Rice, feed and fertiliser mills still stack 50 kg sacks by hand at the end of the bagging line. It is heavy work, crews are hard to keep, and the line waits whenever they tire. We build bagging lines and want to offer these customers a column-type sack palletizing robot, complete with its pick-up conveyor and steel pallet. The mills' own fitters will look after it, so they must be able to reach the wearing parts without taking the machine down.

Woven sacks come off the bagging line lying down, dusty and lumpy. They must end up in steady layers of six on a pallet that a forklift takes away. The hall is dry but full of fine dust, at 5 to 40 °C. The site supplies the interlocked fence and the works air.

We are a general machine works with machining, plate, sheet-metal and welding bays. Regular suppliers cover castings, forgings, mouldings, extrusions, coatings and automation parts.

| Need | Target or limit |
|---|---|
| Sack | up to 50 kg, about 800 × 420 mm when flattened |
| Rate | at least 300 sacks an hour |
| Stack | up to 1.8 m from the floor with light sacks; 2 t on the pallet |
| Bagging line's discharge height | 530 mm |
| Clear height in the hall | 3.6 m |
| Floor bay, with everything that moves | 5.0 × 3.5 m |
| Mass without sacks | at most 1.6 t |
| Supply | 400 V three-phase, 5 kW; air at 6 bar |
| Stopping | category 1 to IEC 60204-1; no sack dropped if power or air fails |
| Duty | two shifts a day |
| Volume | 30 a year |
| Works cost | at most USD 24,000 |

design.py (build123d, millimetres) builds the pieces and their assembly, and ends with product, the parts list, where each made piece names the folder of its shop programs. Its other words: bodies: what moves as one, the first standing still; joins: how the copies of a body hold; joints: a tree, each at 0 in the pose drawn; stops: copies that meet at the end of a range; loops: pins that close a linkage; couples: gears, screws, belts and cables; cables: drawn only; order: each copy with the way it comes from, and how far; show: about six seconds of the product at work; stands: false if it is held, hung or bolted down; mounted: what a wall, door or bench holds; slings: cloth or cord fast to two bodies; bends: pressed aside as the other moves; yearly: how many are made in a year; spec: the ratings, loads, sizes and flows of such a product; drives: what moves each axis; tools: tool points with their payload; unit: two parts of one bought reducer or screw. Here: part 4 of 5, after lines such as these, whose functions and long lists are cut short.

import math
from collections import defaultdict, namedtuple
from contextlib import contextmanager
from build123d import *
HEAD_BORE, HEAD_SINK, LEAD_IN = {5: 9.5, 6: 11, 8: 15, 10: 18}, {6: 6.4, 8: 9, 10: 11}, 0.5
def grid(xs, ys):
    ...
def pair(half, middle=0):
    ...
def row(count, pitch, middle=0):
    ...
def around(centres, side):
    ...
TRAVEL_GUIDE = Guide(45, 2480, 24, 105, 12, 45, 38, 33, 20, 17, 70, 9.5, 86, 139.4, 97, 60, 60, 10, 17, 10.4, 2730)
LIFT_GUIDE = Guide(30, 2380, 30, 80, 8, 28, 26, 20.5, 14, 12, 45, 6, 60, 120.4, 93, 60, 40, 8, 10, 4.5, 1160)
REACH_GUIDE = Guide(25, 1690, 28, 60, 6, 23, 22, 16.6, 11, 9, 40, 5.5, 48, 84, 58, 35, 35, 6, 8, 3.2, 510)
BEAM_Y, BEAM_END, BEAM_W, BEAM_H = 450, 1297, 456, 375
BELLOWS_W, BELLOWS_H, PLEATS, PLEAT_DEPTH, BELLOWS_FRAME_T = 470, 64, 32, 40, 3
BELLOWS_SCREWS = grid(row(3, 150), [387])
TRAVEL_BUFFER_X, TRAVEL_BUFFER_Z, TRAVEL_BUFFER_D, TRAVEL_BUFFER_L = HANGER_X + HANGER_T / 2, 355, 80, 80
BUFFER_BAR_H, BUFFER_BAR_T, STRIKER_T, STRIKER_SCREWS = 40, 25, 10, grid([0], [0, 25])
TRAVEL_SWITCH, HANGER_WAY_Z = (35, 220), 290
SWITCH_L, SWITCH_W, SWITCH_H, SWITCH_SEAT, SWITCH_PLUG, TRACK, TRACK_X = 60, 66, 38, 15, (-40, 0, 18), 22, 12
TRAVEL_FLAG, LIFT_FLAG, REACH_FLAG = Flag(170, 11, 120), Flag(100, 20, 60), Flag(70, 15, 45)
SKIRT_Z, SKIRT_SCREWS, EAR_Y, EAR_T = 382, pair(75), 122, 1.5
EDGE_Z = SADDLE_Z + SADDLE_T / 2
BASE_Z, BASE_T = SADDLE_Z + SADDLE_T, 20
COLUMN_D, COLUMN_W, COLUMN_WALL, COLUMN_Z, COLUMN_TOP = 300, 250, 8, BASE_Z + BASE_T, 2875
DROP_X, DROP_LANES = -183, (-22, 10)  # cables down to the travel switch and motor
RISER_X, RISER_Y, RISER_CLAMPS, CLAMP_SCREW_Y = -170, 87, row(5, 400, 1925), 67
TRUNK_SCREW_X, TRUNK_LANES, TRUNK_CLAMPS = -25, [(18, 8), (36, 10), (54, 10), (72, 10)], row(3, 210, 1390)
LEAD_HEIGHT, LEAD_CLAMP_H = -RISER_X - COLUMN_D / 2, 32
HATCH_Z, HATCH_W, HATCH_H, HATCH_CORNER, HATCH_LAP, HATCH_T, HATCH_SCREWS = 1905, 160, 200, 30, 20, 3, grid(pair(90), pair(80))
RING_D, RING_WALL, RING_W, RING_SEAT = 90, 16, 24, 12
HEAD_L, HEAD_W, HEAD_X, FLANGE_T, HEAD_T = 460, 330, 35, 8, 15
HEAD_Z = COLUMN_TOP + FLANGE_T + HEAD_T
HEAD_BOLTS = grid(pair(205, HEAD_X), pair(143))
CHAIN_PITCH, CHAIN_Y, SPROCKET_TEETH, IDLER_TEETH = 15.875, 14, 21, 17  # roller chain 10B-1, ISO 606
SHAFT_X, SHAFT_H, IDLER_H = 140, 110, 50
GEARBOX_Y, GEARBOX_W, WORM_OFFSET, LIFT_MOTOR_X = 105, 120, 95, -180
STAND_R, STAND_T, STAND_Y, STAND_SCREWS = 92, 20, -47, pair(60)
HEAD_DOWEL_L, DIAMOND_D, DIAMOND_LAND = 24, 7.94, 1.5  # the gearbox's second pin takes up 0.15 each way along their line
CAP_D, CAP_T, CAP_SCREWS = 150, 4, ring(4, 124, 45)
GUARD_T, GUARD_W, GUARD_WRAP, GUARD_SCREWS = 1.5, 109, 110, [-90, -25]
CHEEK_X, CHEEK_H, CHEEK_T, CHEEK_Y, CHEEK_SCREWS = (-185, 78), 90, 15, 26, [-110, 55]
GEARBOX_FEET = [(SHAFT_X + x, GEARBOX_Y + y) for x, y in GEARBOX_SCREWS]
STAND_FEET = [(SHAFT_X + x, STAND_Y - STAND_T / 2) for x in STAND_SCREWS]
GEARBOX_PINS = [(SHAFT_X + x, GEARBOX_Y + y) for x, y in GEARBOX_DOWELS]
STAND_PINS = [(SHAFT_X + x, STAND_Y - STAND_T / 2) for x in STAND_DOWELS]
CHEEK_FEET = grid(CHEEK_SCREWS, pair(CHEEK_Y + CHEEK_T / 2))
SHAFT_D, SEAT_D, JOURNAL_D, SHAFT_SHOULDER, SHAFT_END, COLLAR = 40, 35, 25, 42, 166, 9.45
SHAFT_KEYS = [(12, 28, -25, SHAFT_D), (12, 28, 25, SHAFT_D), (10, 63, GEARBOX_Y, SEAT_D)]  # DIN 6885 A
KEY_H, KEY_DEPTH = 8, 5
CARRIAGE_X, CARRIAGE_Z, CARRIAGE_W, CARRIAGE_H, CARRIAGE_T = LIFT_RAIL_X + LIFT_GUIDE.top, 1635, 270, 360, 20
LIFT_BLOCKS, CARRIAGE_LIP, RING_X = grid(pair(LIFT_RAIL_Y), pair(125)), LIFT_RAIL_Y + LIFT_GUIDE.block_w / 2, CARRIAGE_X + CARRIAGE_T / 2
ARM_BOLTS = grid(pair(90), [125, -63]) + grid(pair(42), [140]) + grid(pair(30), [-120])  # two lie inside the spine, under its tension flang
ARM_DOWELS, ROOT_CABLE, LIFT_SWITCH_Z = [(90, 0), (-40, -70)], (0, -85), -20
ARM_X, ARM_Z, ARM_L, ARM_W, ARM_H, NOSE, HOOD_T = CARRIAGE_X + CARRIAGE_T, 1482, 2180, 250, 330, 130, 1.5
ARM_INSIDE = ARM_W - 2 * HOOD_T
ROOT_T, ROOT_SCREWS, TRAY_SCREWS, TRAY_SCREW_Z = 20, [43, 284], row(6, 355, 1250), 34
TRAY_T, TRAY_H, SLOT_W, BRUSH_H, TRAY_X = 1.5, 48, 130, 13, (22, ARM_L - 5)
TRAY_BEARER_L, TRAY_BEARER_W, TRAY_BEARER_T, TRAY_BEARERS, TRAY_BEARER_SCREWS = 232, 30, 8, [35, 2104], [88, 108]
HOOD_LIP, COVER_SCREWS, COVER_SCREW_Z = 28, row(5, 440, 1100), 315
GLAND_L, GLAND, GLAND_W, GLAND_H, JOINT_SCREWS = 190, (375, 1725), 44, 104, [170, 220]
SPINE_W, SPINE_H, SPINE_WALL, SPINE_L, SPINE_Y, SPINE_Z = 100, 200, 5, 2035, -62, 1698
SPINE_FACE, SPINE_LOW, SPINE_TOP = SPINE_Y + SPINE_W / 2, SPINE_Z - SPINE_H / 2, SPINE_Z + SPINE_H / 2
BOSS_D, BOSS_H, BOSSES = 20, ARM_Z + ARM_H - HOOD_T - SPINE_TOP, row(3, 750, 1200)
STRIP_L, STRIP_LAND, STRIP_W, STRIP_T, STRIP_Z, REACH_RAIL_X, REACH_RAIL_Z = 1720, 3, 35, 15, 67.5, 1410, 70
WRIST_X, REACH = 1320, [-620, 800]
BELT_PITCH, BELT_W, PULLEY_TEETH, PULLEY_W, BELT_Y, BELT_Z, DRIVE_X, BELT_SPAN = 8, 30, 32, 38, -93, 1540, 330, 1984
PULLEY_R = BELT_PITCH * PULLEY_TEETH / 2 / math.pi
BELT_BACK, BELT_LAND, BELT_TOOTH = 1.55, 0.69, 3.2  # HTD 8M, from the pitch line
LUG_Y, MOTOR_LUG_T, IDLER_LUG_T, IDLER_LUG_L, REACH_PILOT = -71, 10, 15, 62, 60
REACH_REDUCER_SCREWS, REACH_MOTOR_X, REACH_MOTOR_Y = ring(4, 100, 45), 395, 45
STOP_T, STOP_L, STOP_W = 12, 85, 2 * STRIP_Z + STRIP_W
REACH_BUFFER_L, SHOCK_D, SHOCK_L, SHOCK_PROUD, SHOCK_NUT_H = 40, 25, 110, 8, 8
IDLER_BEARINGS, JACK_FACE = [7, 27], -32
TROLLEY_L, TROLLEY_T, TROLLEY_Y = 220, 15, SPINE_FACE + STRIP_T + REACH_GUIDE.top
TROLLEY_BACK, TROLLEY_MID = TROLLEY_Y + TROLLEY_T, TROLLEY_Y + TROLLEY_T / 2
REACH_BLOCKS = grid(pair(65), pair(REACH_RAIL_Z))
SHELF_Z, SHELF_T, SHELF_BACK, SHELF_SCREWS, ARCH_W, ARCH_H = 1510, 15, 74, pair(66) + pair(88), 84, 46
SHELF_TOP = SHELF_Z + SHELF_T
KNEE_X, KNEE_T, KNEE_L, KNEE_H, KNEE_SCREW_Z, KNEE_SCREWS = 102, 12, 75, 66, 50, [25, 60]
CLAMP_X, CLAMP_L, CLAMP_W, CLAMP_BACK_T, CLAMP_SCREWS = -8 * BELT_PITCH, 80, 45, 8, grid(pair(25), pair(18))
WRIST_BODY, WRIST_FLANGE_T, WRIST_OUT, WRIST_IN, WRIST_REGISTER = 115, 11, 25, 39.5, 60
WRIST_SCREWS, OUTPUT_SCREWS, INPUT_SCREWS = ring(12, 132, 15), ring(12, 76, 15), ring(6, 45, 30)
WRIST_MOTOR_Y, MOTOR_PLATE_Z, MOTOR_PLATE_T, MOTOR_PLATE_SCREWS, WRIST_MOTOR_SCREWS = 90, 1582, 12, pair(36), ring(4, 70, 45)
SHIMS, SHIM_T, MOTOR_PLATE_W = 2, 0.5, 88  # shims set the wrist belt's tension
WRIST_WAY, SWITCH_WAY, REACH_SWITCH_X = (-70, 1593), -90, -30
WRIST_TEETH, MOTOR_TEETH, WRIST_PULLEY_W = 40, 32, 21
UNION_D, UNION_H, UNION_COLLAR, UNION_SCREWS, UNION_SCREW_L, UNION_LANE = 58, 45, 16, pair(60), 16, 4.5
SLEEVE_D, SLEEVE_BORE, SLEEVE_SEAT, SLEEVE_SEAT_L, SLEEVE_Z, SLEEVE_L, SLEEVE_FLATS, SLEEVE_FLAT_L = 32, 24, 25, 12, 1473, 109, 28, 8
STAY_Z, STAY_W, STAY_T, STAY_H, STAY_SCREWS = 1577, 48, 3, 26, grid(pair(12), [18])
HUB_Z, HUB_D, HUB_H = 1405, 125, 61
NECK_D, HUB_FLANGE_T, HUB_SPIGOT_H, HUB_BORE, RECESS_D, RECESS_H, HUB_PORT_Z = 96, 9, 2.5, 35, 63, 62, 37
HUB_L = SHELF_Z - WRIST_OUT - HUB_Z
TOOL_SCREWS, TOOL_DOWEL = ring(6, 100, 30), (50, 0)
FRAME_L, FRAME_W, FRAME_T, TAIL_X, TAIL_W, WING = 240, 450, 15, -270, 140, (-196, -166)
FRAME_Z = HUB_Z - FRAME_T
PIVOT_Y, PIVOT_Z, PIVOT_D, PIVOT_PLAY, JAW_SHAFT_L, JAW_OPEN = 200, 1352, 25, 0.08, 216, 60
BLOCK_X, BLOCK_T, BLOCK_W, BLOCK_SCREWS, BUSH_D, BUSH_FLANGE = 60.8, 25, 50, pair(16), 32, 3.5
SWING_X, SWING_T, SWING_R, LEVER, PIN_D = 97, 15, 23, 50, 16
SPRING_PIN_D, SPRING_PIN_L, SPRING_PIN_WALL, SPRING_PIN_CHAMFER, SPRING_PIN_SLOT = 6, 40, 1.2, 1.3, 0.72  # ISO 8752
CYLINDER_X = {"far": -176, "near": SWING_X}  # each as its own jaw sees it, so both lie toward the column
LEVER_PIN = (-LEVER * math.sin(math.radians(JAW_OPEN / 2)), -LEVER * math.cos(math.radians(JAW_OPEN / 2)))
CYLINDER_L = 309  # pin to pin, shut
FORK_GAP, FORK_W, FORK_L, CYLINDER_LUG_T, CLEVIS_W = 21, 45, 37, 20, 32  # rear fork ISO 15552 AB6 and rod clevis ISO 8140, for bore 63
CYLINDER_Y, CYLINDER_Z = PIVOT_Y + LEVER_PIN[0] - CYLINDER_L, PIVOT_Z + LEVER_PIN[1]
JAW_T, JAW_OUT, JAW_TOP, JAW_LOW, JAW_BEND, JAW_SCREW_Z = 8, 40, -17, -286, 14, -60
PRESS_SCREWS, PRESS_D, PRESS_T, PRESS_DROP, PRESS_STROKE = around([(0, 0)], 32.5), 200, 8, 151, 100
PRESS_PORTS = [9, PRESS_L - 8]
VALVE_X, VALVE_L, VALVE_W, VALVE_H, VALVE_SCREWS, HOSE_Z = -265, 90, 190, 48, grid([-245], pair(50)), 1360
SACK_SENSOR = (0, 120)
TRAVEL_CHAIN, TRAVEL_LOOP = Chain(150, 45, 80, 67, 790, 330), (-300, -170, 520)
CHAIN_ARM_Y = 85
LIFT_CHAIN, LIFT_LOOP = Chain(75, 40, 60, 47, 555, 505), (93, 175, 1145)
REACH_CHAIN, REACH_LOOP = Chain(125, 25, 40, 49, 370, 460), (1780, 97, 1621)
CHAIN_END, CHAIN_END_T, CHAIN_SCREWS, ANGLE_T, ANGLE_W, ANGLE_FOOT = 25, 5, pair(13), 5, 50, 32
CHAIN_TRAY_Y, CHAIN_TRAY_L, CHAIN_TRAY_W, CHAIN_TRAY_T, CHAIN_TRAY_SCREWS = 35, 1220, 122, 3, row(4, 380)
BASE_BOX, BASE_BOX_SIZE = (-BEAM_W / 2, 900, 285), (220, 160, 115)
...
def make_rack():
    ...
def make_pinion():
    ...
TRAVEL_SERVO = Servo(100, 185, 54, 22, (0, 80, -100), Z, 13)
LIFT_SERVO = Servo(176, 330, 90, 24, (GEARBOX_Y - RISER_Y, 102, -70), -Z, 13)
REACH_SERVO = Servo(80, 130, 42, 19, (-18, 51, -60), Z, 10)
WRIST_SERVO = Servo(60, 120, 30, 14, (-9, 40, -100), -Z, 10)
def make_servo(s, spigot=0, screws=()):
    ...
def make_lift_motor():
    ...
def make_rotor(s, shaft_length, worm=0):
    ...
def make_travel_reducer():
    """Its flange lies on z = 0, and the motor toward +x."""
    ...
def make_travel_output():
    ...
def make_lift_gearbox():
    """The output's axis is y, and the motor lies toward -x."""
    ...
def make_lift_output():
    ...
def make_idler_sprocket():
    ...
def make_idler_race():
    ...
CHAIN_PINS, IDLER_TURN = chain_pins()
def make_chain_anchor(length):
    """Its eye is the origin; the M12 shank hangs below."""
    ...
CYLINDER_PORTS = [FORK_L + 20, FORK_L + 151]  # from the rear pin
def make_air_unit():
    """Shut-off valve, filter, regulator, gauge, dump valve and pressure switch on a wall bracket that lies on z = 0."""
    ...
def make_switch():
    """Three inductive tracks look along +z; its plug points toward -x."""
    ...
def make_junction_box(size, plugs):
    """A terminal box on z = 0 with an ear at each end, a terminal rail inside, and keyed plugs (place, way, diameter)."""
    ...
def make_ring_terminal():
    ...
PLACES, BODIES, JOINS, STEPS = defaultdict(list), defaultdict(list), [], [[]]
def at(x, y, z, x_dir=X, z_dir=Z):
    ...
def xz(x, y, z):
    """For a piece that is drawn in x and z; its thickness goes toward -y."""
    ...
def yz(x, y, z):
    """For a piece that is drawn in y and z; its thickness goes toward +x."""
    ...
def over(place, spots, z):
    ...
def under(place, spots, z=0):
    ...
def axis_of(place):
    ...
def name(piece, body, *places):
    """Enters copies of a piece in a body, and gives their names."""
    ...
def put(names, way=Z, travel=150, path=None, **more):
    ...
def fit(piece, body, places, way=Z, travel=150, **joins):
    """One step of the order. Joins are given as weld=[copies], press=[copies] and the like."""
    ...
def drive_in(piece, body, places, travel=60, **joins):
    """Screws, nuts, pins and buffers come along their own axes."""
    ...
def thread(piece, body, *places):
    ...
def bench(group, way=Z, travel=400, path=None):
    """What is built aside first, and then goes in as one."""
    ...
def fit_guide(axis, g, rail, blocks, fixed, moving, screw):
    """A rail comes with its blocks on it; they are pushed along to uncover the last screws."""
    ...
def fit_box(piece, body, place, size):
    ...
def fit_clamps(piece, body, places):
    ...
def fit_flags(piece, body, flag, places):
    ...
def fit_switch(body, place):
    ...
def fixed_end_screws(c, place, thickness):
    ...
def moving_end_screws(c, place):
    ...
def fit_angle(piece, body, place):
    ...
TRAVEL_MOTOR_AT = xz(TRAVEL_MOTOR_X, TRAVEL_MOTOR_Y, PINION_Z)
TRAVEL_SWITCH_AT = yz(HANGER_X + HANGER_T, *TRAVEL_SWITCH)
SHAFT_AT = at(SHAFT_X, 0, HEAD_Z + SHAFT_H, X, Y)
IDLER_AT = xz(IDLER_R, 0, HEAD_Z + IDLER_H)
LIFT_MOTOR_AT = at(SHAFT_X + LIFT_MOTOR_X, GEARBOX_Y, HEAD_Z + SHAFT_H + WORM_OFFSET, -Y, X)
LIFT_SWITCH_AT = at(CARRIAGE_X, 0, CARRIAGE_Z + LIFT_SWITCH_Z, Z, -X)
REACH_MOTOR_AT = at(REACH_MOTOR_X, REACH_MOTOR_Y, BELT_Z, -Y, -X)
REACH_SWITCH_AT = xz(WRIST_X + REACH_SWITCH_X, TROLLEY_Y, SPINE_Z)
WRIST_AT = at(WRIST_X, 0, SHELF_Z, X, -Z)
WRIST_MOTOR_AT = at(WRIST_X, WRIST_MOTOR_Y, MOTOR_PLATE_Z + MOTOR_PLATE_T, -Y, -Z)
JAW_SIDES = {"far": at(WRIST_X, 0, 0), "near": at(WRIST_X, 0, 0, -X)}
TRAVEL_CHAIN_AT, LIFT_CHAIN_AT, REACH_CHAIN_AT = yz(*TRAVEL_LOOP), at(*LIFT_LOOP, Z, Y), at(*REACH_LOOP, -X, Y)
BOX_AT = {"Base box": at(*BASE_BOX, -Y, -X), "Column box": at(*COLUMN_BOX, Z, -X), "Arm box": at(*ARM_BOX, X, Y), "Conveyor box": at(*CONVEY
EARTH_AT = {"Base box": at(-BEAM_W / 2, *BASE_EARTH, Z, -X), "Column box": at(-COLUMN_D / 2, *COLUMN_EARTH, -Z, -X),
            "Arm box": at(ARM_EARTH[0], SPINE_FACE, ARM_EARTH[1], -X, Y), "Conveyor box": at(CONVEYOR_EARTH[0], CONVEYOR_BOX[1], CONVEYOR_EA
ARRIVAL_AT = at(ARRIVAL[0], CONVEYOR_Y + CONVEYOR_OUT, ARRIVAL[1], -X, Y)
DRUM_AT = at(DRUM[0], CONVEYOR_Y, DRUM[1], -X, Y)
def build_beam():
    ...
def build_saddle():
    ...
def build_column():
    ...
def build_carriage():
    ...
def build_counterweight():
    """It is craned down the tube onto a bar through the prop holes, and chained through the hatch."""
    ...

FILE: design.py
def build_head():
    plate, stand = at(0, 0, HEAD_Z - HEAD_T), xz(SHAFT_X, STAND_Y, HEAD_Z + SHAFT_H)
    with bench("head"):
        head = fit("Head plate", "column", [plate])
        for pin, place in zip(("Dowel 8x24", "Diamond pin"), over(plate, GEARBOX_PINS, 0)):
            drive_in(pin, "column", [place], press=head)
        with bench("idlers"):
            fit("Idler axle", "column", [IDLER_AT])
            for side, body in ((-1, "near idler"), (1, "far idler")):
                idler = Pos(0, side * CHAIN_Y, 0) * IDLER_AT * Rot(0, 0, IDLER_TURN)
                put(name("Idler race", "column", idler) + name("Idler sprocket", body, idler), Y * side)
                fit("Idler cheek", "column", [xz(0, side * (CHEEK_Y + CHEEK_T / 2) + CHEEK_T / 2, HEAD_Z)], Y * side)
        drive_in("Cap screw M8x25", "column", under(plate, CHEEK_FEET))
        put(name("Lift gearbox", "column", at(SHAFT_X, GEARBOX_Y, HEAD_Z + SHAFT_H)) + name("Lift output", "head shaft", SHAFT_AT * Pos(0, 0, GEARBOX_Y))
            + name("Lift motor", "column", LIFT_MOTOR_AT) + name("Lift rotor", "lift rotor", LIFT_MOTOR_AT))
        drive_in("Cap screw M10x30", "column", under(plate, GEARBOX_FEET))
        with bench("head shaft", -Y, 250):
            shaft = fit("Head shaft", "head shaft", [SHAFT_AT])
            for width, length, z, diameter in SHAFT_KEYS:
                drive_in(f"Key {width}x{length}", "head shaft", [SHAFT_AT * yz(diameter / 2 - KEY_DEPTH, 0, z)])
            for side in (-1, 1):
                sprocket = SHAFT_AT * at(0, 0, side * CHAIN_Y, X, Z * side)
                fit("Sprocket", "head shaft", [sprocket], Y * side, 200)
                drive_in("Set screw M8x10", "head shaft", [sprocket * yz(33, 0, 17)])
        fit("Shaft washer", "head shaft", [SHAFT_AT * Pos(0, 0, SHAFT_END + 2)], Y)
        drive_in("Hexagon bolt M12x25", "head shaft", [SHAFT_AT * Pos(0, 0, SHAFT_END + 7)])
        fit("Stand shim", "column", [at(SHAFT_X, STAND_Y - STAND_T / 2, HEAD_Z)], -Y)
        fit("Bearing stand", "column", [stand], -Y)
        drive_in("Cap screw M10x35", "column", under(plate, STAND_FEET))
        seat = SHAFT_AT * Pos(0, 0, BEARING_Y)
        inner = name("Head bearing inner ring", "head shaft", seat)
        put(inner + name("Head bearing outer ring", "column", seat), -Y)
        JOINS.append(inner + shaft + ["press"])
        fit("Bearing cap", "column", [stand * Pos(0, 0, STAND_T)], -Y)
        drive_in("Cap screw M6x16", "column", over(stand, CAP_SCREWS, STAND_T + CAP_T))
        drive_in("Dowel 8x24", "column", under(plate, STAND_PINS, HEAD_DOWEL_L), press=head)  # once the shaft turns freely
    drive_in("Hexagon bolt M12x20", "column", under(at(0, 0, COLUMN_TOP), HEAD_BOLTS))
    buffer, hatch = at(RING_X, 0, COLUMN_TOP, X, -Z), at(0, COLUMN_W / 2, HATCH_Z, X, Y)
    fit("Top buffer", "column", [buffer], X)  # stops the carriage itself
    drive_in("Cap screw M8x30", "column", [buffer * Pos(0, 0, RING_SEAT)], 120)
    thread("Lift chain", "column", *[xz(0, y, 0) for y in pair(CHAIN_Y)])
    fit("Hatch cover", "column", [hatch], Y)
    drive_in("Button screw M5x10", "column", over(hatch, HATCH_SCREWS, HATCH_T))
    fit("Sprocket guard", "column", [stand * Pos(0, 0, STAND_T - GUARD_W)], (X + Z).normalized())
    drive_in("Button screw M5x10", "column", [stand * yz(STAND_R + GUARD_T, y, STAND_T / 2) for y in GUARD_SCREWS])


def build_arm():
    root, reducer = yz(ARM_X, 0, CARRIAGE_Z), xz(DRIVE_X, LUG_Y + MOTOR_LUG_T, BELT_Z)
    stops = [WRIST_X + end + side * (TROLLEY_L / 2 + REACH_BUFFER_L) for end, side in zip(REACH, (-1, 1))]
    with bench("arm", X):
        plate = fit("Arm root", "carriage", [root])
        spine = fit("Arm spine", "carriage", [yz(ARM_X + ROOT_T, SPINE_Y, SPINE_Z)], X, weld=plate)
        strips = fit("Rail strip", "carriage", [at(REACH_RAIL_X, SPINE_FACE, SPINE_Z + side * STRIP_Z, X * -side, Y) for side in (-1, 1)], Y, weld=spine)
        fit("Motor lug", "carriage", [reducer], -Z, weld=spine)
        lug = fit("Idler lug", "carriage", [xz(DRIVE_X + BELT_SPAN, LUG_Y + IDLER_LUG_T, BELT_Z)], -Z, weld=spine)
        fit("Stop lug", "carriage", [yz(x, SPINE_FACE + STOP_L / 2, SPINE_Z) for x in (stops[0] - STOP_T, stops[1])], Y, weld=spine + strips)
        for x, carrier in zip(TRAY_BEARERS, (plate, lug)):
            fit("Tray bearer", "carriage", [at(ARM_X + x, 0, ARM_Z + TRAY_T, Y)], -Z, weld=carrier)
        fit("Hood boss", "carriage", [at(ARM_X + x, SPINE_Y, SPINE_TOP) for x in BOSSES], weld=spine)
    inner = [(y, z) for y, z in ARM_BOLTS if y < SPINE_FACE and CARRIAGE_Z + z > SPINE_LOW]
    for piece, seat in (("Washer M16", ROOT_T), ("Cap screw M16x40", ROOT_T + 3)):
        put(name(piece, "carriage", *over(root, inner, seat)), path=[X * 120, Z * -70, Y * -200])  # through the hand hole
        for place in over(root, [bolt for bolt in ARM_BOLTS if bolt not in inner], seat):
            drive_in(piece, "carriage", [place])
    fit_box("Arm box", "carriage", BOX_AT["Arm box"], ARM_BOX_SIZE)
    fit_flags("Switch flag", "carriage", REACH_FLAG, [at(x, SPINE_FACE, z, X, Y) for x, z in REACH_FLAGS])
    for z in pair(REACH_RAIL_Z):
        blocks = [at(WRIST_X + x, SPINE_FACE + STRIP_T, SPINE_Z + z, X * x, Y) for x, bz in REACH_BLOCKS if bz == z]  # grease nipples outward
        fit_guide("Reach", REACH_GUIDE, at(REACH_RAIL_X, SPINE_FACE + STRIP_T, SPINE_Z + z, X, Y), blocks, "carriage", "trolley", "Cap screw M6x25")
    buffers = [at(x, TROLLEY_MID, SPINE_Z, Y, X * side) for x, side in zip(stops, (1, -1))]
    drive_in("Reach buffer", "carriage", buffers, SHOCK_L)
    drive_in("Buffer nut", "carriage", [nut for buffer in buffers for nut in under(buffer, [(0, 0)], -STOP_T)], SHOCK_L)
    put(name("Reach reducer", "carriage", reducer) + name("Reach output", "reach pulley", reducer)
        + name("Reach motor", "carriage", REACH_MOTOR_AT) + name("Reach rotor", "reach rotor", REACH_MOTOR_AT), Y, 250)
    drive_in("Button screw M6x20", "carriage", over(reducer, REACH_REDUCER_SCREWS, MOTOR_LUG_T))  # low heads, beside the belt
    fit("Reach pulley", "reach pulley", [xz(DRIVE_X, BELT_Y, BELT_Z)], -Y)
    drive_in("Set screw M6x12", "reach pulley", [yz(DRIVE_X + 24.5, BELT_Y, BELT_Z)])

    stud = xz(DRIVE_X + BELT_SPAN, LUG_Y, BELT_Z)
    fit("Idler stud", "carriage", [stud], -Y)
    with bench("idler pulley", -Y):
        pulley = fit("Idler pulley", "idler pulley", [xz(DRIVE_X + BELT_SPAN, BELT_Y, BELT_Z)])
        for z, way in zip(IDLER_BEARINGS, (Y, -Y)):
            outer = name("Idler bearing outer ring", "idler pulley", stud * Pos(0, 0, z))
            put(outer + name("Idler bearing inner ring", "carriage", stud * Pos(0, 0, z)), way)
            JOINS.append(outer + pulley + ["press"])
    drive_in("Washer M10", "carriage", [stud * Pos(0, 0, IDLER_STUD[-1][1])])
    drive_in("Heavy washer", "carriage", under(stud, [(0, 0)], -IDLER_LUG_T))
    drive_in("Hexagon bolt M10x70", "carriage", [stud * Pos(0, 0, IDLER_STUD[-1][1] + 2)], 100)
    drive_in("Lock nut M10", "carriage", under(stud, [(0, 0)], -IDLER_LUG_T - 4))
    drive_in("Nut M8", "carriage", [stud * at(JACK_FACE, 0, -IDLER_LUG_T / 2, Y, -X)])
    drive_in("Hexagon bolt M8x40", "carriage", [stud * at(-48.5, 0, -IDLER_LUG_T / 2, Y, -X)])  # tensions the belt


def build_trolley():
    plate, shelf = xz(WRIST_X, TROLLEY_BACK, SPINE_Z), at(WRIST_X, 0, SHELF_Z)
    pulley_z = SHELF_Z + WRIST_IN
    with bench("trolley", Y):
        fit("Trolley plate", "trolley", [plate])
        fit("Trolley knee", "trolley", [yz(x - KNEE_T / 2, TROLLEY_Y, SHELF_TOP) for x in pair(KNEE_X, WRIST_X)], -Y)
        drive_in("Cap screw M5x25", "trolley", under(plate, grid(pair(KNEE_X), [SHELF_TOP + KNEE_SCREW_Z - SPINE_Z])))
        fit("Trolley shelf", "trolley", [shelf], -Z)
        drive_in("Cap screw M6x25", "trolley", under(shelf, grid(SHELF_SCREWS, [TROLLEY_MID])))
        drive_in("Cap screw M5x25", "trolley", under(shelf, grid(pair(KNEE_X), [TROLLEY_Y - y for y in KNEE_SCREWS])))
        put(name("Wrist housing", "trolley", WRIST_AT) + name("Wrist output", "wrist", WRIST_AT) + name("Wrist input", "wrist input", WRIST_AT), -Z)
        drive_in("Cap screw M5x25", "trolley", over(WRIST_AT, WRIST_SCREWS, WRIST_FLANGE_T))
        for k in range(1, SHIMS + 1):
            fit("Belt shim", "trolley", [xz(WRIST_X, TROLLEY_BACK + k * SHIM_T, MOTOR_PLATE_Z + MOTOR_PLATE_T / 2)], Y)
        fit("Wrist motor plate", "trolley", [at(WRIST_X, WRIST_MOTOR_Y, MOTOR_PLATE_Z)], Y)
        drive_in("Cap screw M5x25", "trolley", over(plate, grid(MOTOR_PLATE_SCREWS, [MOTOR_PLATE_Z + MOTOR_PLATE_T / 2 - SPINE_Z]), TROLLEY_T))
        put(name("Wrist motor", "trolley", WRIST_MOTOR_AT) + name("Wrist rotor", "wrist rotor", WRIST_MOTOR_AT))
        drive_in("Cap screw M5x20", "trolley", under(WRIST_MOTOR_AT, WRIST_MOTOR_SCREWS, -8))
        put(name("Motor pulley", "wrist rotor", at(WRIST_X, WRIST_MOTOR_Y, pulley_z)), path=[Z * -23, Y * 100])
        drive_in("Set screw M5x8", "wrist rotor", [yz(WRIST_X + 15, WRIST_MOTOR_Y, pulley_z + 26)])
        fit("Wrist pulley", "wrist input", [at(WRIST_X, 0, pulley_z)])
        thread("Wrist belt", "trolley", at(WRIST_X, 0, pulley_z + WRIST_PULLEY_W / 2, Y))  # over the flanges, with the loose wrist pulley slid toward the motor
        drive_in("Cap screw M4x25", "wrist input", over(at(WRIST_X, 0, pulley_z), INPUT_SCREWS, WRIST_PULLEY_W))
        fit("Union stay", "trolley", [at(WRIST_X, 0, STAY_Z)], -Y)
        drive_in("Cap screw M5x10", "trolley", over(xz(WRIST_X, TROLLEY_Y, STAY_Z), STAY_SCREWS, STAY_T))
        fit_switch("trolley", REACH_SWITCH_AT)
    drive_in("Cap screw M6x16", "trolley", under(plate, around(REACH_BLOCKS, REACH_GUIDE.across), HEAD_SINK[6]))
    fit("Belt clamp", "trolley", [at(WRIST_X + CLAMP_X, BELT_Y, BELT_Z - PULLEY_R + BELT_LAND)], -Z)
    thread("Reach belt", "carriage", xz(DRIVE_X, BELT_Y + BELT_W / 2, BELT_Z))
    back = at(WRIST_X + CLAMP_X, BELT_Y, BELT_Z - PULLEY_R + BELT_LAND - CLAMP_BACK_T)
    fit("Belt back plate", "trolley", [back], -Z)
    drive_in("Cap screw M4x30", "trolley", under(back, CLAMP_SCREWS))


def build_covers():
    c, (x, y, z) = TRAVEL_CHAIN, TRAVEL_LOOP
    fit_angle("Travel chain arm", "column", at(-COLUMN_D / 2, CHAIN_ARM_Y, z + c.radius + c.height / 2, -Y, -X))
    thread("Travel cable chain", "base", TRAVEL_CHAIN_AT)
    drive_in("Button screw M5x8", "base", fixed_end_screws(c, TRAVEL_CHAIN_AT, CHAIN_TRAY_T))
    drive_in("Button screw M5x10", "column", moving_end_screws(c, TRAVEL_CHAIN_AT))
    c, (x, y, z) = LIFT_CHAIN, LIFT_LOOP
    fit_angle("Column chain angle", "column", at(x - c.radius - c.height / 2, COLUMN_W / 2, z + c.fixed - CHAIN_END, -Z, Y))
    fit_angle("Carriage chain angle", "carriage", at(x + c.radius + c.height / 2, CARRIAGE_W / 2, z + c.moving - CHAIN_END, Z, Y))
    fit("Lift cable chain", "column", [LIFT_CHAIN_AT], Y)
    drive_in("Button screw M5x10", "column", fixed_end_screws(c, LIFT_CHAIN_AT, ANGLE_T))
    drive_in("Button screw M5x10", "carriage", moving_end_screws(c, LIFT_CHAIN_AT))
    angle = at(WRIST_X + TROLLEY_CHAIN_X, TROLLEY_BACK, TROLLEY_CHAIN_Z, -X, Y)
    with bench("reach cable chain", Y):
        fit("Trolley chain angle", "trolley", [angle])
        fit("Reach cable chain", "carriage", [REACH_CHAIN_AT], Y)
        drive_in("Button screw M5x10", "trolley", moving_end_screws(REACH_CHAIN, REACH_CHAIN_AT))
    drive_in("Cap screw M6x12", "trolley", over(angle, grid(CHAIN_SCREWS, [ANGLE_FOOT]), ANGLE_T))
    fit_box("Column box", "column", BOX_AT["Column box"], COLUMN_BOX_SIZE)
    fit_clamps("Cable clamp", "column", [at(-COLUMN_D / 2, CLAMP_SCREW_Y, z, Z, -X) for z in RISER_CLAMPS])
    fit_clamps("Trunk clamp", "column", [at(TRUNK_SCREW_X, COLUMN_W / 2, z, -Z, Y) for z in TRUNK_CLAMPS])

    arm, near, far = at(ARM_X, 0, ARM_Z), xz(ARM_X, -ARM_INSIDE / 2, ARM_Z), xz(ARM_X, ARM_W / 2, ARM_Z)
    for piece, side, nuts in (("Near tray", -1, TRAY_SCREWS), ("Far tray", 1, TRAY_SCREWS + JOINT_SCREWS)):
        with bench(piece.lower(), -Z, 150):
            tray = fit(piece, "carriage", [arm])
            drive_in("Clinch nut M5", "carriage", [arm * at(x, side * (ARM_INSIDE / 2 - TRAY_T), TRAY_SCREW_Z, X, Y * -side) for x in nuts], press=tray)
            fit("Brush strip", "carriage", [at(WRIST_X, 0, ARM_Z, X * side)], -Z, glue=tray)
        drive_in("Button screw M5x8", "carriage", under(arm, grid(TRAY_BEARERS, [side * y for y in TRAY_BEARER_SCREWS])))
    drive_in("Button screw M5x6", "carriage", fixed_end_screws(REACH_CHAIN, REACH_CHAIN_AT, TRAY_T))
    with bench("gland", Y):
        fit("Gland plate", "carriage", [far])
        fit("Grommet", "carriage", [xz(GLAND[0], ARM_W / 2, GLAND[1])], Y)
    drive_in("Button screw M5x10", "carriage", under(far, HOOD_ROOT_SCREWS))
    with bench("hood"):
        top = fit("Hood top", "carriage", [arm])
        fit("Hood nose", "carriage", [arm], X, weld=top)  # stitched on the inside
        drive_in("Clinch nut M5", "carriage", over(far, grid(COVER_SCREWS, [COVER_SCREW_Z]), 2 * HOOD_T), press=top)
    drive_in("Button screw M5x10", "carriage", over(near, HOOD_ROOT_SCREWS, HOOD_T) + over(arm, grid(BOSSES, [SPINE_Y]), ARM_H))
    fit("Hood far side", "carriage", [far], Y)
    drive_in("Button screw M5x6", "carriage", over(near, HOOD_TRAY_SCREWS, HOOD_T) + under(far, FAR_SCREWS))

    for piece, side in (("Near bellows", -1), ("Far bellows", 1)):
        end = at(0, BEAM_Y + side * BEAM_END, BASE_Z, X * side, Y * -side)
        fit(piece, "base", [end], Z, 100)
        drive_in("Button screw M5x10", "base", under(end, [(x, z - BASE_Z) for x, z in BELLOWS_SCREWS], -BELLOWS_FRAME_T))
        drive_in("Button screw M5x12", "column", [at(s * (BELLOWS_W / 2 + EAR_T), side * EAR_Y, EDGE_Z, Y, X * s) for s in (-1, 1)])


def build_jaw(side, place):
    jaw, pivot = f"{side} jaw", place * yz(0, PIVOT_Y, PIVOT_Z)
    with bench(jaw, -Z):
        fit(f"{side.title()} jaw shaft", jaw, [pivot])
        for end in (-1, 1):
            way = Vector(axis_of(pivot)) * end
            housing = fit("Bearing block", "wrist", [pivot * at(0, 0, end * BLOCK_X, X * end, Z * end)], way)
            fit("Jaw bush", "wrist", [pivot * at(0, 0, end * (BLOCK_X + BLOCK_T), X, Z * end)], way, press=housing)
            arm = fit("Swing arm", jaw, [pivot * Pos(0, 0, end * SWING_X - SWING_T / 2)], way)
            drive_in("Spring pin", jaw, [pivot * at(0, SPRING_PIN_L / 2, end * SWING_X, Z, Y)], press=arm)
        if side == "far":
            hub = pivot * Pos(0, 0, CYLINDER_X[side])
            arm = fit("Jaw lever", jaw, [hub * Pos(0, 0, -SWING_T / 2)], -X)
            drive_in("Spring pin", jaw, [hub * Rot(0, 0, -JAW_OPEN / 2) * at(SPRING_PIN_L / 2, 0, 0, Z, X)], press=arm)
        drive_in("Clevis bush", jaw, [pivot * Pos(*LEVER_PIN, CYLINDER_X[side])], 2 * SWING_T, press=arm)
    cylinder = place * Pos(CYLINDER_X[side], CYLINDER_Y, CYLINDER_Z)
    put(name("Jaw cylinder", f"{side} cylinder", cylinder) + name("Jaw rod", f"{side} rod", cylinder), -Z)
    for pin, body, y, way, fork in (("Fork pin", f"{side} cylinder", 0, -X, FORK_W), ("Clevis pin", f"{side} rod", CYLINDER_L, X, CLEVIS_W)):
        eye = cylinder * at(0, y, 0, Z, way)
        drive_in(pin, body, [eye], fork + 8)
        fit("E-clip", body, [eye * Pos(0, 0, -fork / 2 - 1.52)], -Z, 40)


def build_gripper():
    hub, frame = at(WRIST_X, 0, HUB_Z), at(WRIST_X, 0, FRAME_Z)
    with bench("hub", -Z, 200):
        body = fit("Wrist hub", "wrist", [hub])
        with bench("rotary union", -Z, 200):
            stator = name("Union stator", "trolley", hub * Pos(0, 0, RECESS_H))
            put(stator + name("Union rotor", "wrist", hub * Pos(0, 0, RECESS_H)))
            fit("Wrist sleeve", "trolley", [at(WRIST_X, 0, SLEEVE_Z)], glue=stator)  # with retaining compound
        drive_in("Set screw M5x16", "wrist", [hub * Rot(0, 0, turn) * yz(RECESS_D / 2 - 0.02 + UNION_SCREW_L, 0, RECESS_H - UNION_COLLAR / 2) for turn in UNION_SCREWS])
        drive_in("Hub grommet", "wrist", [hub * at(12 - HUB_D / 2, 0, HUB_PORT_Z, Y, -X)], press=body)
        drive_in("Dowel 8x20", "wrist", under(hub, [TOOL_DOWEL], 11), press=body)
    drive_in("Cap screw M5x16", "wrist", under(hub, OUTPUT_SCREWS, HUB_L - HUB_FLANGE_T), 130)
    with bench("gripper", -Z, 200):
        plate = fit("Gripper frame", "wrist", [frame])
        fit("Cylinder lug", "wrist", [place * yz(CYLINDER_X[side] - CYLINDER_LUG_T / 2, CYLINDER_Y, CYLINDER_Z) for side, place in JAW_SIDES.items()], -Z, weld=plate)
        fit("Tool spigot", "wrist", [hub])
        put(name("Press cylinder", "wrist", frame) + name("Press rod", "press", frame), -Z)
        drive_in("Cap screw M6x35", "wrist", over(hub, PRESS_SCREWS, SPIGOT[-1][1]))
        for side, place in JAW_SIDES.items():
            build_jaw(side, place)
        drive_in("Cap screw M8x30", "wrist", over(hub, FRAME_BLOCK_SCREWS, 0))
        fit("Valve island", "wrist", [frame * Pos(VALVE_X, 0, 0)], -Z)
        drive_in("Cap screw M6x25", "wrist", over(hub, VALVE_SCREWS, 0))
        drive_in("Sack sensor", "wrist", over(hub, [SACK_SENSOR], 0))
    drive_in("Cap screw M10x35", "wrist", under(frame, TOOL_SCREWS))
    fit("Press plate", "press", [frame * Pos(0, 0, -PRESS_DROP - PRESS_T)], -Z)
    drive_in("Countersunk screw M8x20", "press", under(frame, [(0, 0)], -PRESS_DROP - PRESS_T))
    for side, place in JAW_SIDES.items():
        jaw = place * Pos(0, PIVOT_Y, PIVOT_Z)
        heads = [jaw * at(x, JAW_OUT, JAW_SCREW_Z, X, Y) for x in pair(SWING_X)]
        fit("Jaw", f"{side} jaw", [jaw], axis_of(heads[0]), 250)
        drive_in("Hexagon bolt M8x20", f"{side} jaw", heads)


def build_conveyor():
    def outside(side, spots, stand_off=0):
        return [at(x, CONVEYOR_Y + side * (CONVEYOR_OUT + stand_off), z, X, Y * side) for x, z in spots]

    def inside(side, spots, stand_off=0):
        return [at(x, CONVEYOR_Y + side * (CONVEYOR_W / 2 - stand_off), z, X, Y * -side) for x, z in spots]

    def bolt_through(length, side, spots, outer=0, inner=0):
        drive_in(f"Hexagon bolt M8x{length}", "base", outside(side, spots, outer))
        drive_in("Lock nut M8", "base", inside(side, spots, inner))

    belt_guard = at(ROLLERS[-1], CONVEYOR_Y + CONVEYOR_OUT - STANDOFF_L, ROLLER_Z, DRUM_BELT, -Y)
    for leg, tie, x, half in (("Short leg", "Short tie", SHORT_LEG_X, CONVEYOR_W / 2 - LEG_D), ("Tall leg", "Long tie", TALL_LEG_X, CONVEYOR_OUT)):
        with bench(leg.lower() + "s"):
            bar = fit(tie, "base", [xz(x, CONVEYOR_Y + half, TIE_Z)])
            for side in (-1, 1):
                foot = at(x, CONVEYOR_Y + side * (half + LEG_D / 2), 0, X * -side)
                tube = fit(leg, "base", [foot * Pos(0, 0, LEG_Z)], Y * side, weld=bar)
                fit("Leg plate", "base", [foot * Pos(0, 0, LEG_Z - LEG_PLATE_T)], -Z, weld=tube)
                fit("Nut M16", "base", under(foot, [(0, 0)], LEG_Z - LEG_PLATE_T), -Z)
                fit("Levelling foot", "base", [foot], -Z)
    for k, leg in enumerate(PLACES["Tall leg"], 1):
        fit("Leg cap", "base", [leg * Pos(0, 0, TALL_LEG_TOP - LEG_Z)], press=[f"Tall leg-{k}"])
    for piece, side in (("Conveyor near frame", -1), ("Conveyor far frame", 1)):
        frame = fit(piece, "base", [at(0, CONVEYOR_Y + side * CONVEYOR_W / 2, 0)], Z, 200)
        if side > 0:
            drive_in("Clinch nut M5", "base", inside(side, FRAME_NUTS), press=frame)
        drive_in("Spacer sleeve", "base", inside(side, grid([SHORT_LEG_X], LEG_BOLTS), LEG_WALL))
        bolt_through(55, side, grid([SHORT_LEG_X], LEG_BOLTS), inner=LEG_D)
        if side < 0:
            fit("Drum plate", "base", [xz(DRUM[0], CONVEYOR_Y - CONVEYOR_W / 2, DRUM[1])], X)
        else:
            with bench("far drum plate", X):
                plate = fit("Far drum plate", "base", [xz(DRUM[0], CONVEYOR_Y + CONVEYOR_OUT, DRUM[1])])
                fit("Standoff M5x25", "base", over(belt_guard, grid(STANDOFFS, [0]), -STANDOFF_L), Y, press=plate)
        drive_in("Spacer sleeve", "base", outside(side, grid([TALL_LEG_X], LEG_BOLTS + DRUM_PLATE_BOLTS), LEG_WALL))
        bolt_through(55, side, grid([TALL_LEG_X], LEG_BOLTS + DRUM_PLATE_BOLTS), LEG_D)
        fit("Upright", "base", [xz(UPRIGHT_X, CONVEYOR_Y + side * (CONVEYOR_OUT + UPRIGHT_T / 2) + UPRIGHT_T / 2, 0)], Y * side)
        bolt_through(20, side, grid([UPRIGHT_X], UPRIGHT_BOLTS), UPRIGHT_T)
        fit("Far guide post" if side > 0 else "Guide post", "base", [at(x, CONVEYOR_Y + side * CONVEYOR_OUT, 0, X * -side) for x in POSTS], Y * side)
        bolt_through(20, side, grid(POSTS, [POST_BOLT_Z]), POST_T)
    places = [at(x, CONVEYOR_Y, ROLLER_Z, X, Y) for x in ROLLERS]
    rollers = [name("Roller axle", "base", place) + name("Roller", f"roller {k}", place) for k, place in enumerate(places, 1)]
    for roller in rollers[1::-1]:  # they slide in under the belt cover, from both ends
        put(roller, -X, 300)
    for roller, x in zip(rollers[2:], ROLLERS[2:]):
        put(roller, X, CONVEYOR_X[1] + 200 - x)
    fit("Belt guard", "base", [belt_guard], DRUM_BELT.normalized())
    drive_in("Button screw M5x10", "base", over(belt_guard, grid(STANDOFFS, [0]), BELT_GUARD_T))
    put(name("Drum stator", "base", DRUM_AT) + name("Drum shell", "drum", DRUM_AT), DRUM_BELT.normalized())
    thread("Roller belt", "base", *[xz(x, CONVEYOR_Y + BELT_TRACKS[k % 2], ROLLER_Z) for k, x in enumerate(ROLLERS[:-1])])
    thread("Drum belt", "base", at(ROLLERS[-1], CONVEYOR_Y + BELT_TRACKS[1], ROLLER_Z, DRUM_BELT, -Y))
    guard_screws = [(DRUM[0] + DRUM_GUARD_X + x, DRUM[1] + z) for x, z in DRUM_GUARD_SCREWS]
    with bench("drum guard"):
        guard = fit("Drum guard", "base", [at(DRUM[0] + DRUM_GUARD_X, CONVEYOR_Y, DRUM[1])])
        drive_in("Clinch nut M5", "base", [place for side in (-1, 1) for place in inside(side, guard_screws, DRUM_GUARD_T)], press=guard)
    for side in (-1, 1):
        packing = [POST_T if x in POSTS else UPRIGHT_T if abs(x - UPRIGHT_X) < UPRIGHT_W / 2 else 0 for x in ROLLERS]
        drive_in("Hexagon bolt M8x20", "base", [outside(side, [(x, ROLLER_Z)], t)[0] for x, t in zip(ROLLERS, packing)])
        drive_in("Hexagon bolt M12x20", "base", outside(side, [DRUM]))
        drive_in("Button screw M5x10", "base", outside(side, guard_screws))
        fit("Sack guide", "base", [xz(sum(GUIDE_X) / 2, CONVEYOR_Y + LANE + side * (GUIDE_Y + GUIDE_T / 2) + GUIDE_T / 2, sum(GUIDE_Z) / 2)])
        drive_in("Button screw M5x10", "base", outside(side, [(post + x, GUIDE_SCREW_Z) for post in POSTS for x in GUIDE_SCREWS], side * LANE + GUIDE_Y + GUIDE_T + POST_T - CONVEYOR_OUT))
    place = at(UPRIGHT_X, CONVEYOR_Y, FLATTENER_Z, X, Y)
    put(name("Flattener axle", "base", place) + name("Flattener", "flattener", place), Z, 350)
    for side in (-1, 1):
        drive_in("Washer M20", "base", outside(side, [(UPRIGHT_X, FLATTENER_Z)], UPRIGHT_T))
        drive_in("Hexagon bolt M20x40", "base", outside(side, [(UPRIGHT_X, FLATTENER_Z)], UPRIGHT_T + 3))
    fit_box("Conveyor box", "base", BOX_AT["Conveyor box"], CONVEYOR_BOX_SIZE)
    fit_clamps("Lead clamp", "base", [at(x, CONVEYOR_Y + CONVEYOR_OUT, z, -X, Y) for x, z in LEAD_CLIPS])
    fit("Arrival sensor", "base", [ARRIVAL_AT], Y)
    drive_in("Button screw M5x10", "base", over(ARRIVAL_AT, ARRIVAL_SCREWS, 3))


def build_pallet():
    pallet, bearer_z = at(*PALLET, 0), RUNNER_T + STUMP_H
    deck = bearer_z + BEARER_H + SLAT_H
    behind = [pallet * Pos(x, BEARERS[-1] + RUNNER_W / 2, 0) for x in STUMPS[::2]]
    fit("Pallet stop", "base", behind + [pallet * at(-PALLET_L / 2 - 20, 0, 0, Y)])  # the truck pushes the pallet home against them
    with bench("pallet", -Y):
        bearers = []
        for y in BEARERS:
            legs = []
            if y in BEARERS[::2]:
                runner = fit("Pallet runner", "base", [pallet * Pos(0, y, 0)])
                legs = fit("Pallet leg", "base", over(pallet, grid(STUMPS, [y]), RUNNER_T), weld=runner)
            bearers += fit("Pallet bearer", "base", [pallet * yz(-PALLET_L / 2, y, bearer_z + BEARER_H / 2)], weld=legs)
        slats = fit("Pallet slat", "base", [pallet * xz(x, PALLET_W / 2, deck - SLAT_H / 2) for x in SLATS], weld=bearers)
    for x, y in SACKS:
        below = [slat for slat, slat_x in zip(slats, SLATS) if abs(slat_x - x) < SACK_L * 0.3]
        for layer in range(2):
            below = fit("Sack", "base", [pallet * Pos(x, y, deck + layer * SACK_H)], rests=below)
    fit("Carried sack", "sack", [at(WRIST_X, 0, PIVOT_Z + JAW_LOW + JAW_T)], X, 800)

for build in (build_beam, build_saddle, build_column, build_carriage, build_counterweight, build_head, build_arm, build_trolley,
              build_covers, build_gripper, build_conveyor, build_pallet):
    build()


# ---------------------------------------------------------------- cables and hoses

CABLES, PLUGS = [], defaultdict(list)
POWER, SIGNAL, EARTH, HOSE = "black rubber", "dark grey plastic", "green plastic", "black plastic"


def lead(d, finish, *stations, start=None, end=None):
    """A lead along corners, bent to three diameters. A body's name holds for the corners after it; at a box it ends in a plug."""
    corners, body = [], None
    for station in stations:
        if isinstance(station, str):
            body = station
        else:
            corners.append([body, Vector(station)])
    ways = [(b[1] - a[1]).normalized() for a, b in zip(corners, corners[1:])]
    for box, corner, way in ((start, corners[0], ways[0]), (end, corners[-1], -ways[-1])):
        if box:
            local = BOX_AT[box].inverse() * Plane(corner[1], z_dir=way).location
            PLUGS[box].append((local.position, local.z_axis.direction, d + 6))
            corner[1] += way * PLUG_L
    through = [(*corners[0], ways[0])]
    for (body, corner), before, after in zip(corners[1:], ways, ways[1:]):
        run = 3.1 * d * math.tan(math.radians(before.get_angle(after)) / 2)
        through += [(body, corner - before * run, before)] + [(body, corner + after * run, after)] * (run > 0.1)
    through.append((*corners[-1], ways[-1]))
    CABLES.append({"d": d, "finish": finish, "through": [[body, list(point), list(way)] for body, point, way in through]})


def along_chain(c, place, lane, fixed, moving):
    """The corners of a lead in a cable chain, from the fixed end to the moving one."""
    bend = [(-c.radius / math.cos(math.pi / 12) * math.sin(t), -c.radius / math.cos(math.pi / 12) * math.cos(t)) for t in row(6, math.pi / 6, math.pi / 2)]
    points = [(place * Pos(x, y, lane)).position for x, y in bend]
    return [fixed, *points[:3], moving, *points[3:]]


def socket(servo, place):
    return (place * Pos(*servo.plug)).position


def switch_socket(place):
    return (place * Pos(*SWITCH_PLUG)).position


def earth(box, body, gap):
    """From a frame's earth screw to the box that stands so far from it."""
    corners = ((TERMINAL_L, 3 + SERRATED_T), (TERMINAL_L + 6, 3 + SERRATED_T), (gap - PLUG_L - 6, 12), (gap, 12))
    lead(4, EARTH, body, *[(EARTH_AT[box] * Pos(x, 0, z)).position for x, z in corners], end=box)


def along_beam(lane, turn, socket_z=None):
    """From the base box's socket at this height, or from behind the box, through the travel chain to where the lead turns off."""
    x, (low, high) = TRAVEL_LOOP[0] + lane, pair(TRAVEL_CHAIN.radius, TRAVEL_LOOP[2])
    start = [(x, BASE_BOX[1] - BASE_BOX_SIZE[0] / 2, socket_z), (x, 750, socket_z), (x, 650, low)] if socket_z else [(x, 1060, low)]
    return ["base", *start, *along_chain(TRAVEL_CHAIN, TRAVEL_CHAIN_AT, lane, "base", "column"), (x, turn, high)]


def up_the_column(beam, k):
    """On through the trunk clamps, the lift chain and the gland, in the k-th of their four lanes."""
    (x, turn, _), (down, up) = beam[-1], pair(LIFT_CHAIN.radius, LIFT_LOOP[0])
    lane, z, clamped = row(4, -13)[k], row(4, 22, GLAND[1])[k], (TRUNK_SCREW_X - TRUNK_LANES[k][0], COLUMN_W / 2 + LEAD_HEIGHT)
    y = LIFT_LOOP[1] + lane
    rise = [(x, turn, 760)] if turn > clamped[1] else []
    return [*beam, *rise, (*clamped, 1115), (*clamped, 1650), (clamped[0], y, 1790), (down, y, 1790),
            *along_chain(LIFT_CHAIN, LIFT_CHAIN_AT, lane, "column", "carriage"), (up, y, z), (GLAND[0], y, z)], z


def along_arm(x, y, z):
    """From this corner down to the far tray, and through the reach chain."""
    return [(x, y, z), (x, y, REACH_LOOP[2] - REACH_CHAIN.radius), *along_chain(REACH_CHAIN, REACH_CHAIN_AT, y - REACH_LOOP[1], "carriage", "trolley")]


def to_the_union(lane, shift):
    x, z = WRIST_X + WRIST_WAY[0] + shift, WRIST_WAY[1]
    return [(x, lane, REACH_LOOP[2] + REACH_CHAIN.radius), (x, lane, z), (x, shift, z), (WRIST_X, shift, z), (WRIST_X, shift, SLEEVE_Z + SLEEVE_SEAT_L - 1)]


def lay_motor_cables():
    """Each motor has one screened hybrid cable of its own, in one length from its socket on the base box."""
    PLUGS["Base box"] += [((x, 30, BASE_BOX_SIZE[2]), Z, 27) for x in row(4, 45)]  # sockets for the cabinet's four motor cables
    plug, beam = socket(TRAVEL_SERVO, TRAVEL_MOTOR_AT), along_beam(30.5, 215, 340)
    _, y, z = beam[-1]
    lead(TRAVEL_SERVO.cable, POWER, *beam, (DROP_X, y, z), (DROP_X, DROP_LANES[1], z), (DROP_X, DROP_LANES[1], plug.Z), (plug.X, DROP_LANES[1], plug.Z), plug, start="Base box")
    plug, beam = socket(LIFT_SERVO, LIFT_MOTOR_AT), along_beam(16, 215, 305)
    x, y, _ = beam[-1]
    lead(LIFT_SERVO.cable, POWER, *beam, (x, y, 800), (RISER_X, RISER_Y, 1000), (RISER_X, RISER_Y, plug.Z), plug, start="Base box")
    plug, (trunk, z) = socket(REACH_SERVO, REACH_MOTOR_AT), up_the_column(along_beam(-10.5, 245, 305), 2)
    lead(REACH_SERVO.cable, POWER, *trunk, (GLAND[0], plug.Y, z), (GLAND[0], plug.Y, plug.Z), plug, start="Base box")
    plug, (trunk, z) = socket(WRIST_SERVO, WRIST_MOTOR_AT), up_the_column(along_beam(-22, 262, 340), 1)
    lead(WRIST_SERVO.cable, POWER, *trunk, *along_arm(GLAND[0], plug.Y, z), (plug.X, plug.Y, REACH_LOOP[2] + REACH_CHAIN.radius), plug, start="Base box")


def lay_air_hose():
    """In one length from the dump valve to the rotary union, outside all boxes."""
    x, y, z = AIR_UNIT
    trunk, gland_z = up_the_column(along_beam(-32.5, 279), 0)
    lead(8, HOSE, "base", (x - 36, y - 100, z), (x - 36, 1060, z), *trunk, *along_arm(GLAND[0], 110, gland_z), *to_the_union(110, UNION_LANE))


def lay_column_leads():
    box_low, box_top = pair(COLUMN_BOX_SIZE[0] / 2, COLUMN_BOX[2])
    box_x, box_y = COLUMN_BOX[0] - 48, COLUMN_BOX[1] + 35
    PLUGS["Base box"].append(((0, -35, BASE_BOX_SIZE[2]), Z, 27))  # socket for the cabinet's signal cable
    for x in pair(11, AIR_UNIT[0] - 36):  # dump valve and pressure switch
        lead(4, SIGNAL, "base", (x, AIR_UNIT[1] - 88, AIR_UNIT[2] + 55), (x, AIR_UNIT[1] - 110, AIR_UNIT[2] + 55), (x, 1050, 345),
             (x, BASE_BOX[1] + BASE_BOX_SIZE[0] / 2, 345), end="Base box")
    earth("Base box", "base", BASE_BOX[2] - BASE_BOX_SIZE[1] / 2 - BASE_EARTH[1])
    earth("Column box", "column", COLUMN_EARTH[1] - box_top)
    beam = along_beam(2, 205, 340)
    x, y, _ = beam[-1]
    lead(12, SIGNAL, *beam, (x, y, 760), (box_x, box_y, 760), (box_x, box_y, box_low), start="Base box", end="Column box")
    plug, y = switch_socket(TRAVEL_SWITCH_AT), DROP_LANES[0]
    lead(5, SIGNAL, "column", (DROP_X, y, box_low), (DROP_X, y, 400), (25, y, 400), (25, y, HANGER_WAY_Z), (plug.X, y, HANGER_WAY_Z), (plug.X, y, plug.Z), plug, start="Column box")
    trunk, z = up_the_column(["column", (box_x, box_y, box_top), (box_x, box_y, 1115), (box_x, COLUMN_W / 2 + LEAD_HEIGHT, 1115)], 3)
    y = SPINE_FACE + ARM_BOX_SIZE[2] / 2
    lead(10, SIGNAL, *trunk, (GLAND[0], y, z), (GLAND[0], y, ARM_BOX[2] + ARM_BOX_SIZE[1] / 2), start="Column box", end="Arm box")


def lay_arm_leads():
    box_low, box_end = ARM_BOX[2] - ARM_BOX_SIZE[1] / 2, ARM_BOX[0] + ARM_BOX_SIZE[0] / 2
    earth("Arm box", "carriage", ARM_EARTH[0] - box_end)
    plug, z = switch_socket(LIFT_SWITCH_AT), CARRIAGE_Z + ROOT_CABLE[1]
    lead(5, SIGNAL, "carriage", (305, 0, box_low), (305, 0, 1588), (272, 0, z), (plug.X, 0, z), plug, start="Arm box")
    plug, x = switch_socket(REACH_SWITCH_AT), WRIST_X + SWITCH_WAY
    to_the_switch = [(x, 82, REACH_LOOP[2] + REACH_CHAIN.radius), (x, 82, SPINE_Z), (x, plug.Y, SPINE_Z), plug]
    for d, z, tail in ((5, box_low + 10, to_the_switch), (6, box_low + 24, to_the_union(89.5, -UNION_LANE))):
        lane = tail[0][1]
        lead(d, SIGNAL, "carriage", (box_end, 30, z), (box_end + 48, 30, z), (box_end + 48, lane, z), *along_arm(545, lane, z), *tail, start="Arm box")


def lay_gripper_leads():
    valve, port, inlet = WRIST_X + VALVE_X + VALVE_L / 2, HUB_Z + HUB_PORT_Z, WRIST_X + TAIL_X - 20
    for d, finish, y in ((8, HOSE, UNION_LANE), (6, SIGNAL, -UNION_LANE)):
        lead(d, finish, "wrist", (WRIST_X - UNION_D / 2, y, port), (inlet, y, port), (inlet, y, FRAME_Z))
    for side, place in JAW_SIDES.items():
        for y in CYLINDER_PORTS:
            port = (place * Pos(CYLINDER_X[side], CYLINDER_Y + y, HOSE_Z)).position
            lead(6, HOSE, "wrist", (valve, port.Y, HOSE_Z), f"{side} cylinder", port - X * 10)
        reed = (place * Pos(CYLINDER_X[side], CYLINDER_Y + 98, CYLINDER_Z + 43)).position
        lead(3, SIGNAL, "wrist", (valve, reed.Y, reed.Z), f"{side} cylinder", reed - X * 4)
    upper, lower = (FRAME_Z - z for z in PRESS_PORTS)
    lead(4, HOSE, "wrist", (valve, 0, upper), (WRIST_X - 45, 0, upper))
    lead(4, HOSE, "wrist", (valve, 0, HOSE_Z), (WRIST_X - 57.5, 0, HOSE_Z), (WRIST_X - 57.5, 0, lower), (WRIST_X - 44, 0, lower))
    x, y, z = WRIST_X + SACK_SENSOR[0], SACK_SENSOR[1], HUB_Z + 22
    lead(4, SIGNAL, "wrist", (x, y, z), (x, y, z + 18), (WRIST_X + TAIL_X - 20, 60, z + 18), (WRIST_X + TAIL_X - 20, 60, FRAME_Z))


def lay_conveyor_leads():
    x, y, z = CONVEYOR_BOX
    low, gland = z - CONVEYOR_BOX_SIZE[1] / 2, (DRUM_AT * Pos(*DRUM_GLAND)).position
    lead(8, POWER, "base", (x, y + 25, low), (x, y + 25, 255), (x, y - 100, 255), (gland.X, gland.Y, 255), gland, start="Conveyor box")
    side, clamped = x - CONVEYOR_BOX_SIZE[0] / 2, (y + LEAD_HEIGHT, LEAD_CLIPS[0][1] + CLIP_LANE)
    lead(4, SIGNAL, "base", (side, *clamped), (ARRIVAL[0], *clamped), (ARRIVAL_AT * Pos(0, ARRIVAL_H, 12)).position, start="Conveyor box")
    earth("Conveyor box", "base", side - CONVEYOR_EARTH[0])
    PLUGS["Conveyor box"] += [((along, 0, CONVEYOR_BOX_SIZE[2]), Z, 24) for along in pair(20)]  # sockets for the cabinet's power and signal cables


for lay in (lay_motor_cables, lay_air_hose, lay_column_leads, lay_arm_leads, lay_gripper_leads, lay_conveyor_leads):
    lay()


def copies(piece, shape):
    return [place * shape for place in PLACES[piece]]


if __name__ == "__main__":
    assembly = Compound(children=[
        *copies("Beam sole", make_beam_sole()),  # Beam sole
        *copies("Beam floor", make_beam_floor()),  # Beam floor
        *copies("Beam back", make_beam_back()),  # Beam back
        *copies("Beam front", make_beam_front()),  # Beam front
        *copies("Beam rib", make_beam_rib()),  # Beam rib
        *copies("Beam foot", make_beam_foot()),  # Beam foot
        *copies("Beam end", make_beam_end()),  # Beam end
        *copies("Buffer bar", make_buffer_bar()),  # Buffer bar
        *copies("Rack bar", make_rack_bar()),  # Rack bar
        *copies("Rail bar", make_rail_bar()),  # Rail bar
        *copies("Travel flag", make_travel_flag()),  # Travel flag
        *copies("Rack", make_rack()),  # Rack
        *copies("Cap screw M8x30", make_cap_screw(8, 30)),  # Cap screw M8x30
        *copies("Travel block", make_block(TRAVEL_GUIDE)),  # Travel block
        *copies("Travel rail", make_rail(TRAVEL_GUIDE)),  # Travel rail
        *copies("Cap screw M12x40", make_cap_screw(12, 40)),  # Cap screw M12x40
        *copies("Travel buffer", make_buffer(TRAVEL_BUFFER_D, TRAVEL_BUFFER_L, 12, BUFFER_BAR_T - 2)),  # Travel buffer
        *copies("Chain tray", make_chain_tray()),  # Chain tray
        *copies("Cap screw M6x12", make_cap_screw(6, 12)),  # Cap screw M6x12
        *copies("Base box", make_junction_box(BASE_BOX_SIZE, PLUGS["Base box"])),  # Base box
        *copies("Cap screw M5x10", make_cap_screw(5, 10)),  # Cap screw M5x10
        *copies("Serrated washer", annulus(5.3, 10, SERRATED_T)),  # Serrated washer
        *copies("Ring terminal", make_ring_terminal()),  # Ring terminal
        *copies("Earth screw M5x8", make_cap_screw(5, 8)),  # Earth screw M5x8
        *copies("Air unit", make_air_unit()),  # Air unit
        *copies("Drive hanger", make_drive_hanger()),  # Drive hanger
        *copies("Dowel 8x24", make_dowel(8, 24)),  # Dowel 8x24
        *copies("Diamond pin", make_diamond_pin(8, HEAD_T, HEAD_DOWEL_L)),  # Diamond pin
        *copies("Travel reducer", make_travel_reducer()),  # Travel reducer
        *copies("Travel output", make_travel_output()),  # Travel output
        *copies("Travel motor", make_servo(TRAVEL_SERVO)),  # Travel motor
        *copies("Travel rotor", make_rotor(TRAVEL_SERVO, 67)),  # Travel rotor
        *copies("Hexagon bolt M10x35", make_hexagon_bolt(10, 35)),  # Hexagon bolt M10x35
        *copies("Cap screw M10x35", make_cap_screw(10, 35)),  # Cap screw M10x35
        *copies("Pinion", make_pinion()),  # Pinion
        *copies("Set screw M8x10", make_set_screw(8, 10)),  # Set screw M8x10
        *copies("Limit switch", make_switch()),  # Limit switch
        *copies("Cap screw M5x25", make_cap_screw(5, 25)),  # Cap screw M5x25
        *copies("Striker plate", make_striker_plate()),  # Striker plate
        *copies("Countersunk screw M8x20", make_countersunk_screw(8, 20)),  # Countersunk screw M8x20
        *copies("Saddle", make_saddle()),  # Saddle
        *copies("Cap screw M10x30", make_cap_screw(10, 30)),  # Cap screw M10x30
        *copies("Dowel 12x40", make_dowel(12, 40)),  # Dowel 12x40
        *copies("Cap screw M8x25", make_cap_screw(8, 25)),  # Cap screw M8x25
        *copies("Saddle skirt", make_saddle_skirt()),  # Saddle skirt
        *copies("Button screw M5x12", make_button_screw(5, 12)),  # Button screw M5x12
        *copies("Column base", make_column_base()),  # Column base
        *copies("Column tube", make_column_tube()),  # Column tube
        *copies("Column gusset", make_column_gusset()),  # Column gusset
        *copies("Rail pad", make_rail_pad()),  # Rail pad
        *copies("Column flange", make_column_flange()),  # Column flange
        *copies("Lift block", make_block(LIFT_GUIDE)),  # Lift block
        *copies("Lift rail", make_rail(LIFT_GUIDE)),  # Lift rail
        *copies("Hexagon bolt M16x40", make_hexagon_bolt(16, 40)),  # Hexagon bolt M16x40
        *copies("Lift flag", make_lift_flag()),  # Lift flag
        *copies("Ring buffer", make_ring_buffer()),  # Ring buffer
        *copies("Lift carriage", make_lift_carriage()),  # Lift carriage
        *copies("Anchor block", make_anchor_block()),  # Anchor block
        *copies("Cap screw M10x25", make_cap_screw(10, 25)),  # Cap screw M10x25
        *copies("Nut M12", make_nut(12)),  # Nut M12
        *copies("Chain anchor", make_chain_anchor(105)),  # Chain anchor
        *copies("Cap screw M8x20", make_cap_screw(8, 20)),  # Cap screw M8x20
        *copies("Weight sole", make_weight_sole()),  # Weight sole
        *copies("Weight shoe", make_weight_shoe()),  # Weight shoe
        *copies("Weight slab", make_weight_slab()),  # Weight slab
        *copies("Weight top slab", make_weight_top_slab()),  # Weight top slab
        *copies("Weight yoke", make_weight_yoke()),  # Weight yoke
        *copies("Lock nut M12", make_lock_nut(12)),  # Lock nut M12
        *copies("Tie rod", make_tie_rod()),  # Tie rod
        *copies("Lock nut M16", make_lock_nut(16)),  # Lock nut M16
        *copies("Head plate", make_head_plate()),  # Head plate
        *copies("Idler axle", make_idler_axle()),  # Idler axle
        *copies("Idler race", make_idler_race()),  # Idler race
        *copies("Idler sprocket", make_idler_sprocket()),  # Idler sprocket
        *copies("Idler cheek", make_idler_cheek()),  # Idler cheek
        *copies("Lift gearbox", make_lift_gearbox()),  # Lift gearbox
        *copies("Lift output", make_lift_output()),  # Lift output
        *copies("Lift motor", make_lift_motor()),  # Lift motor
        *copies("Lift rotor", make_rotor(LIFT_SERVO, 80 - LIFT_MOTOR_X, worm=32)),  # Lift rotor
        *copies("Head shaft", make_head_shaft()),  # Head shaft
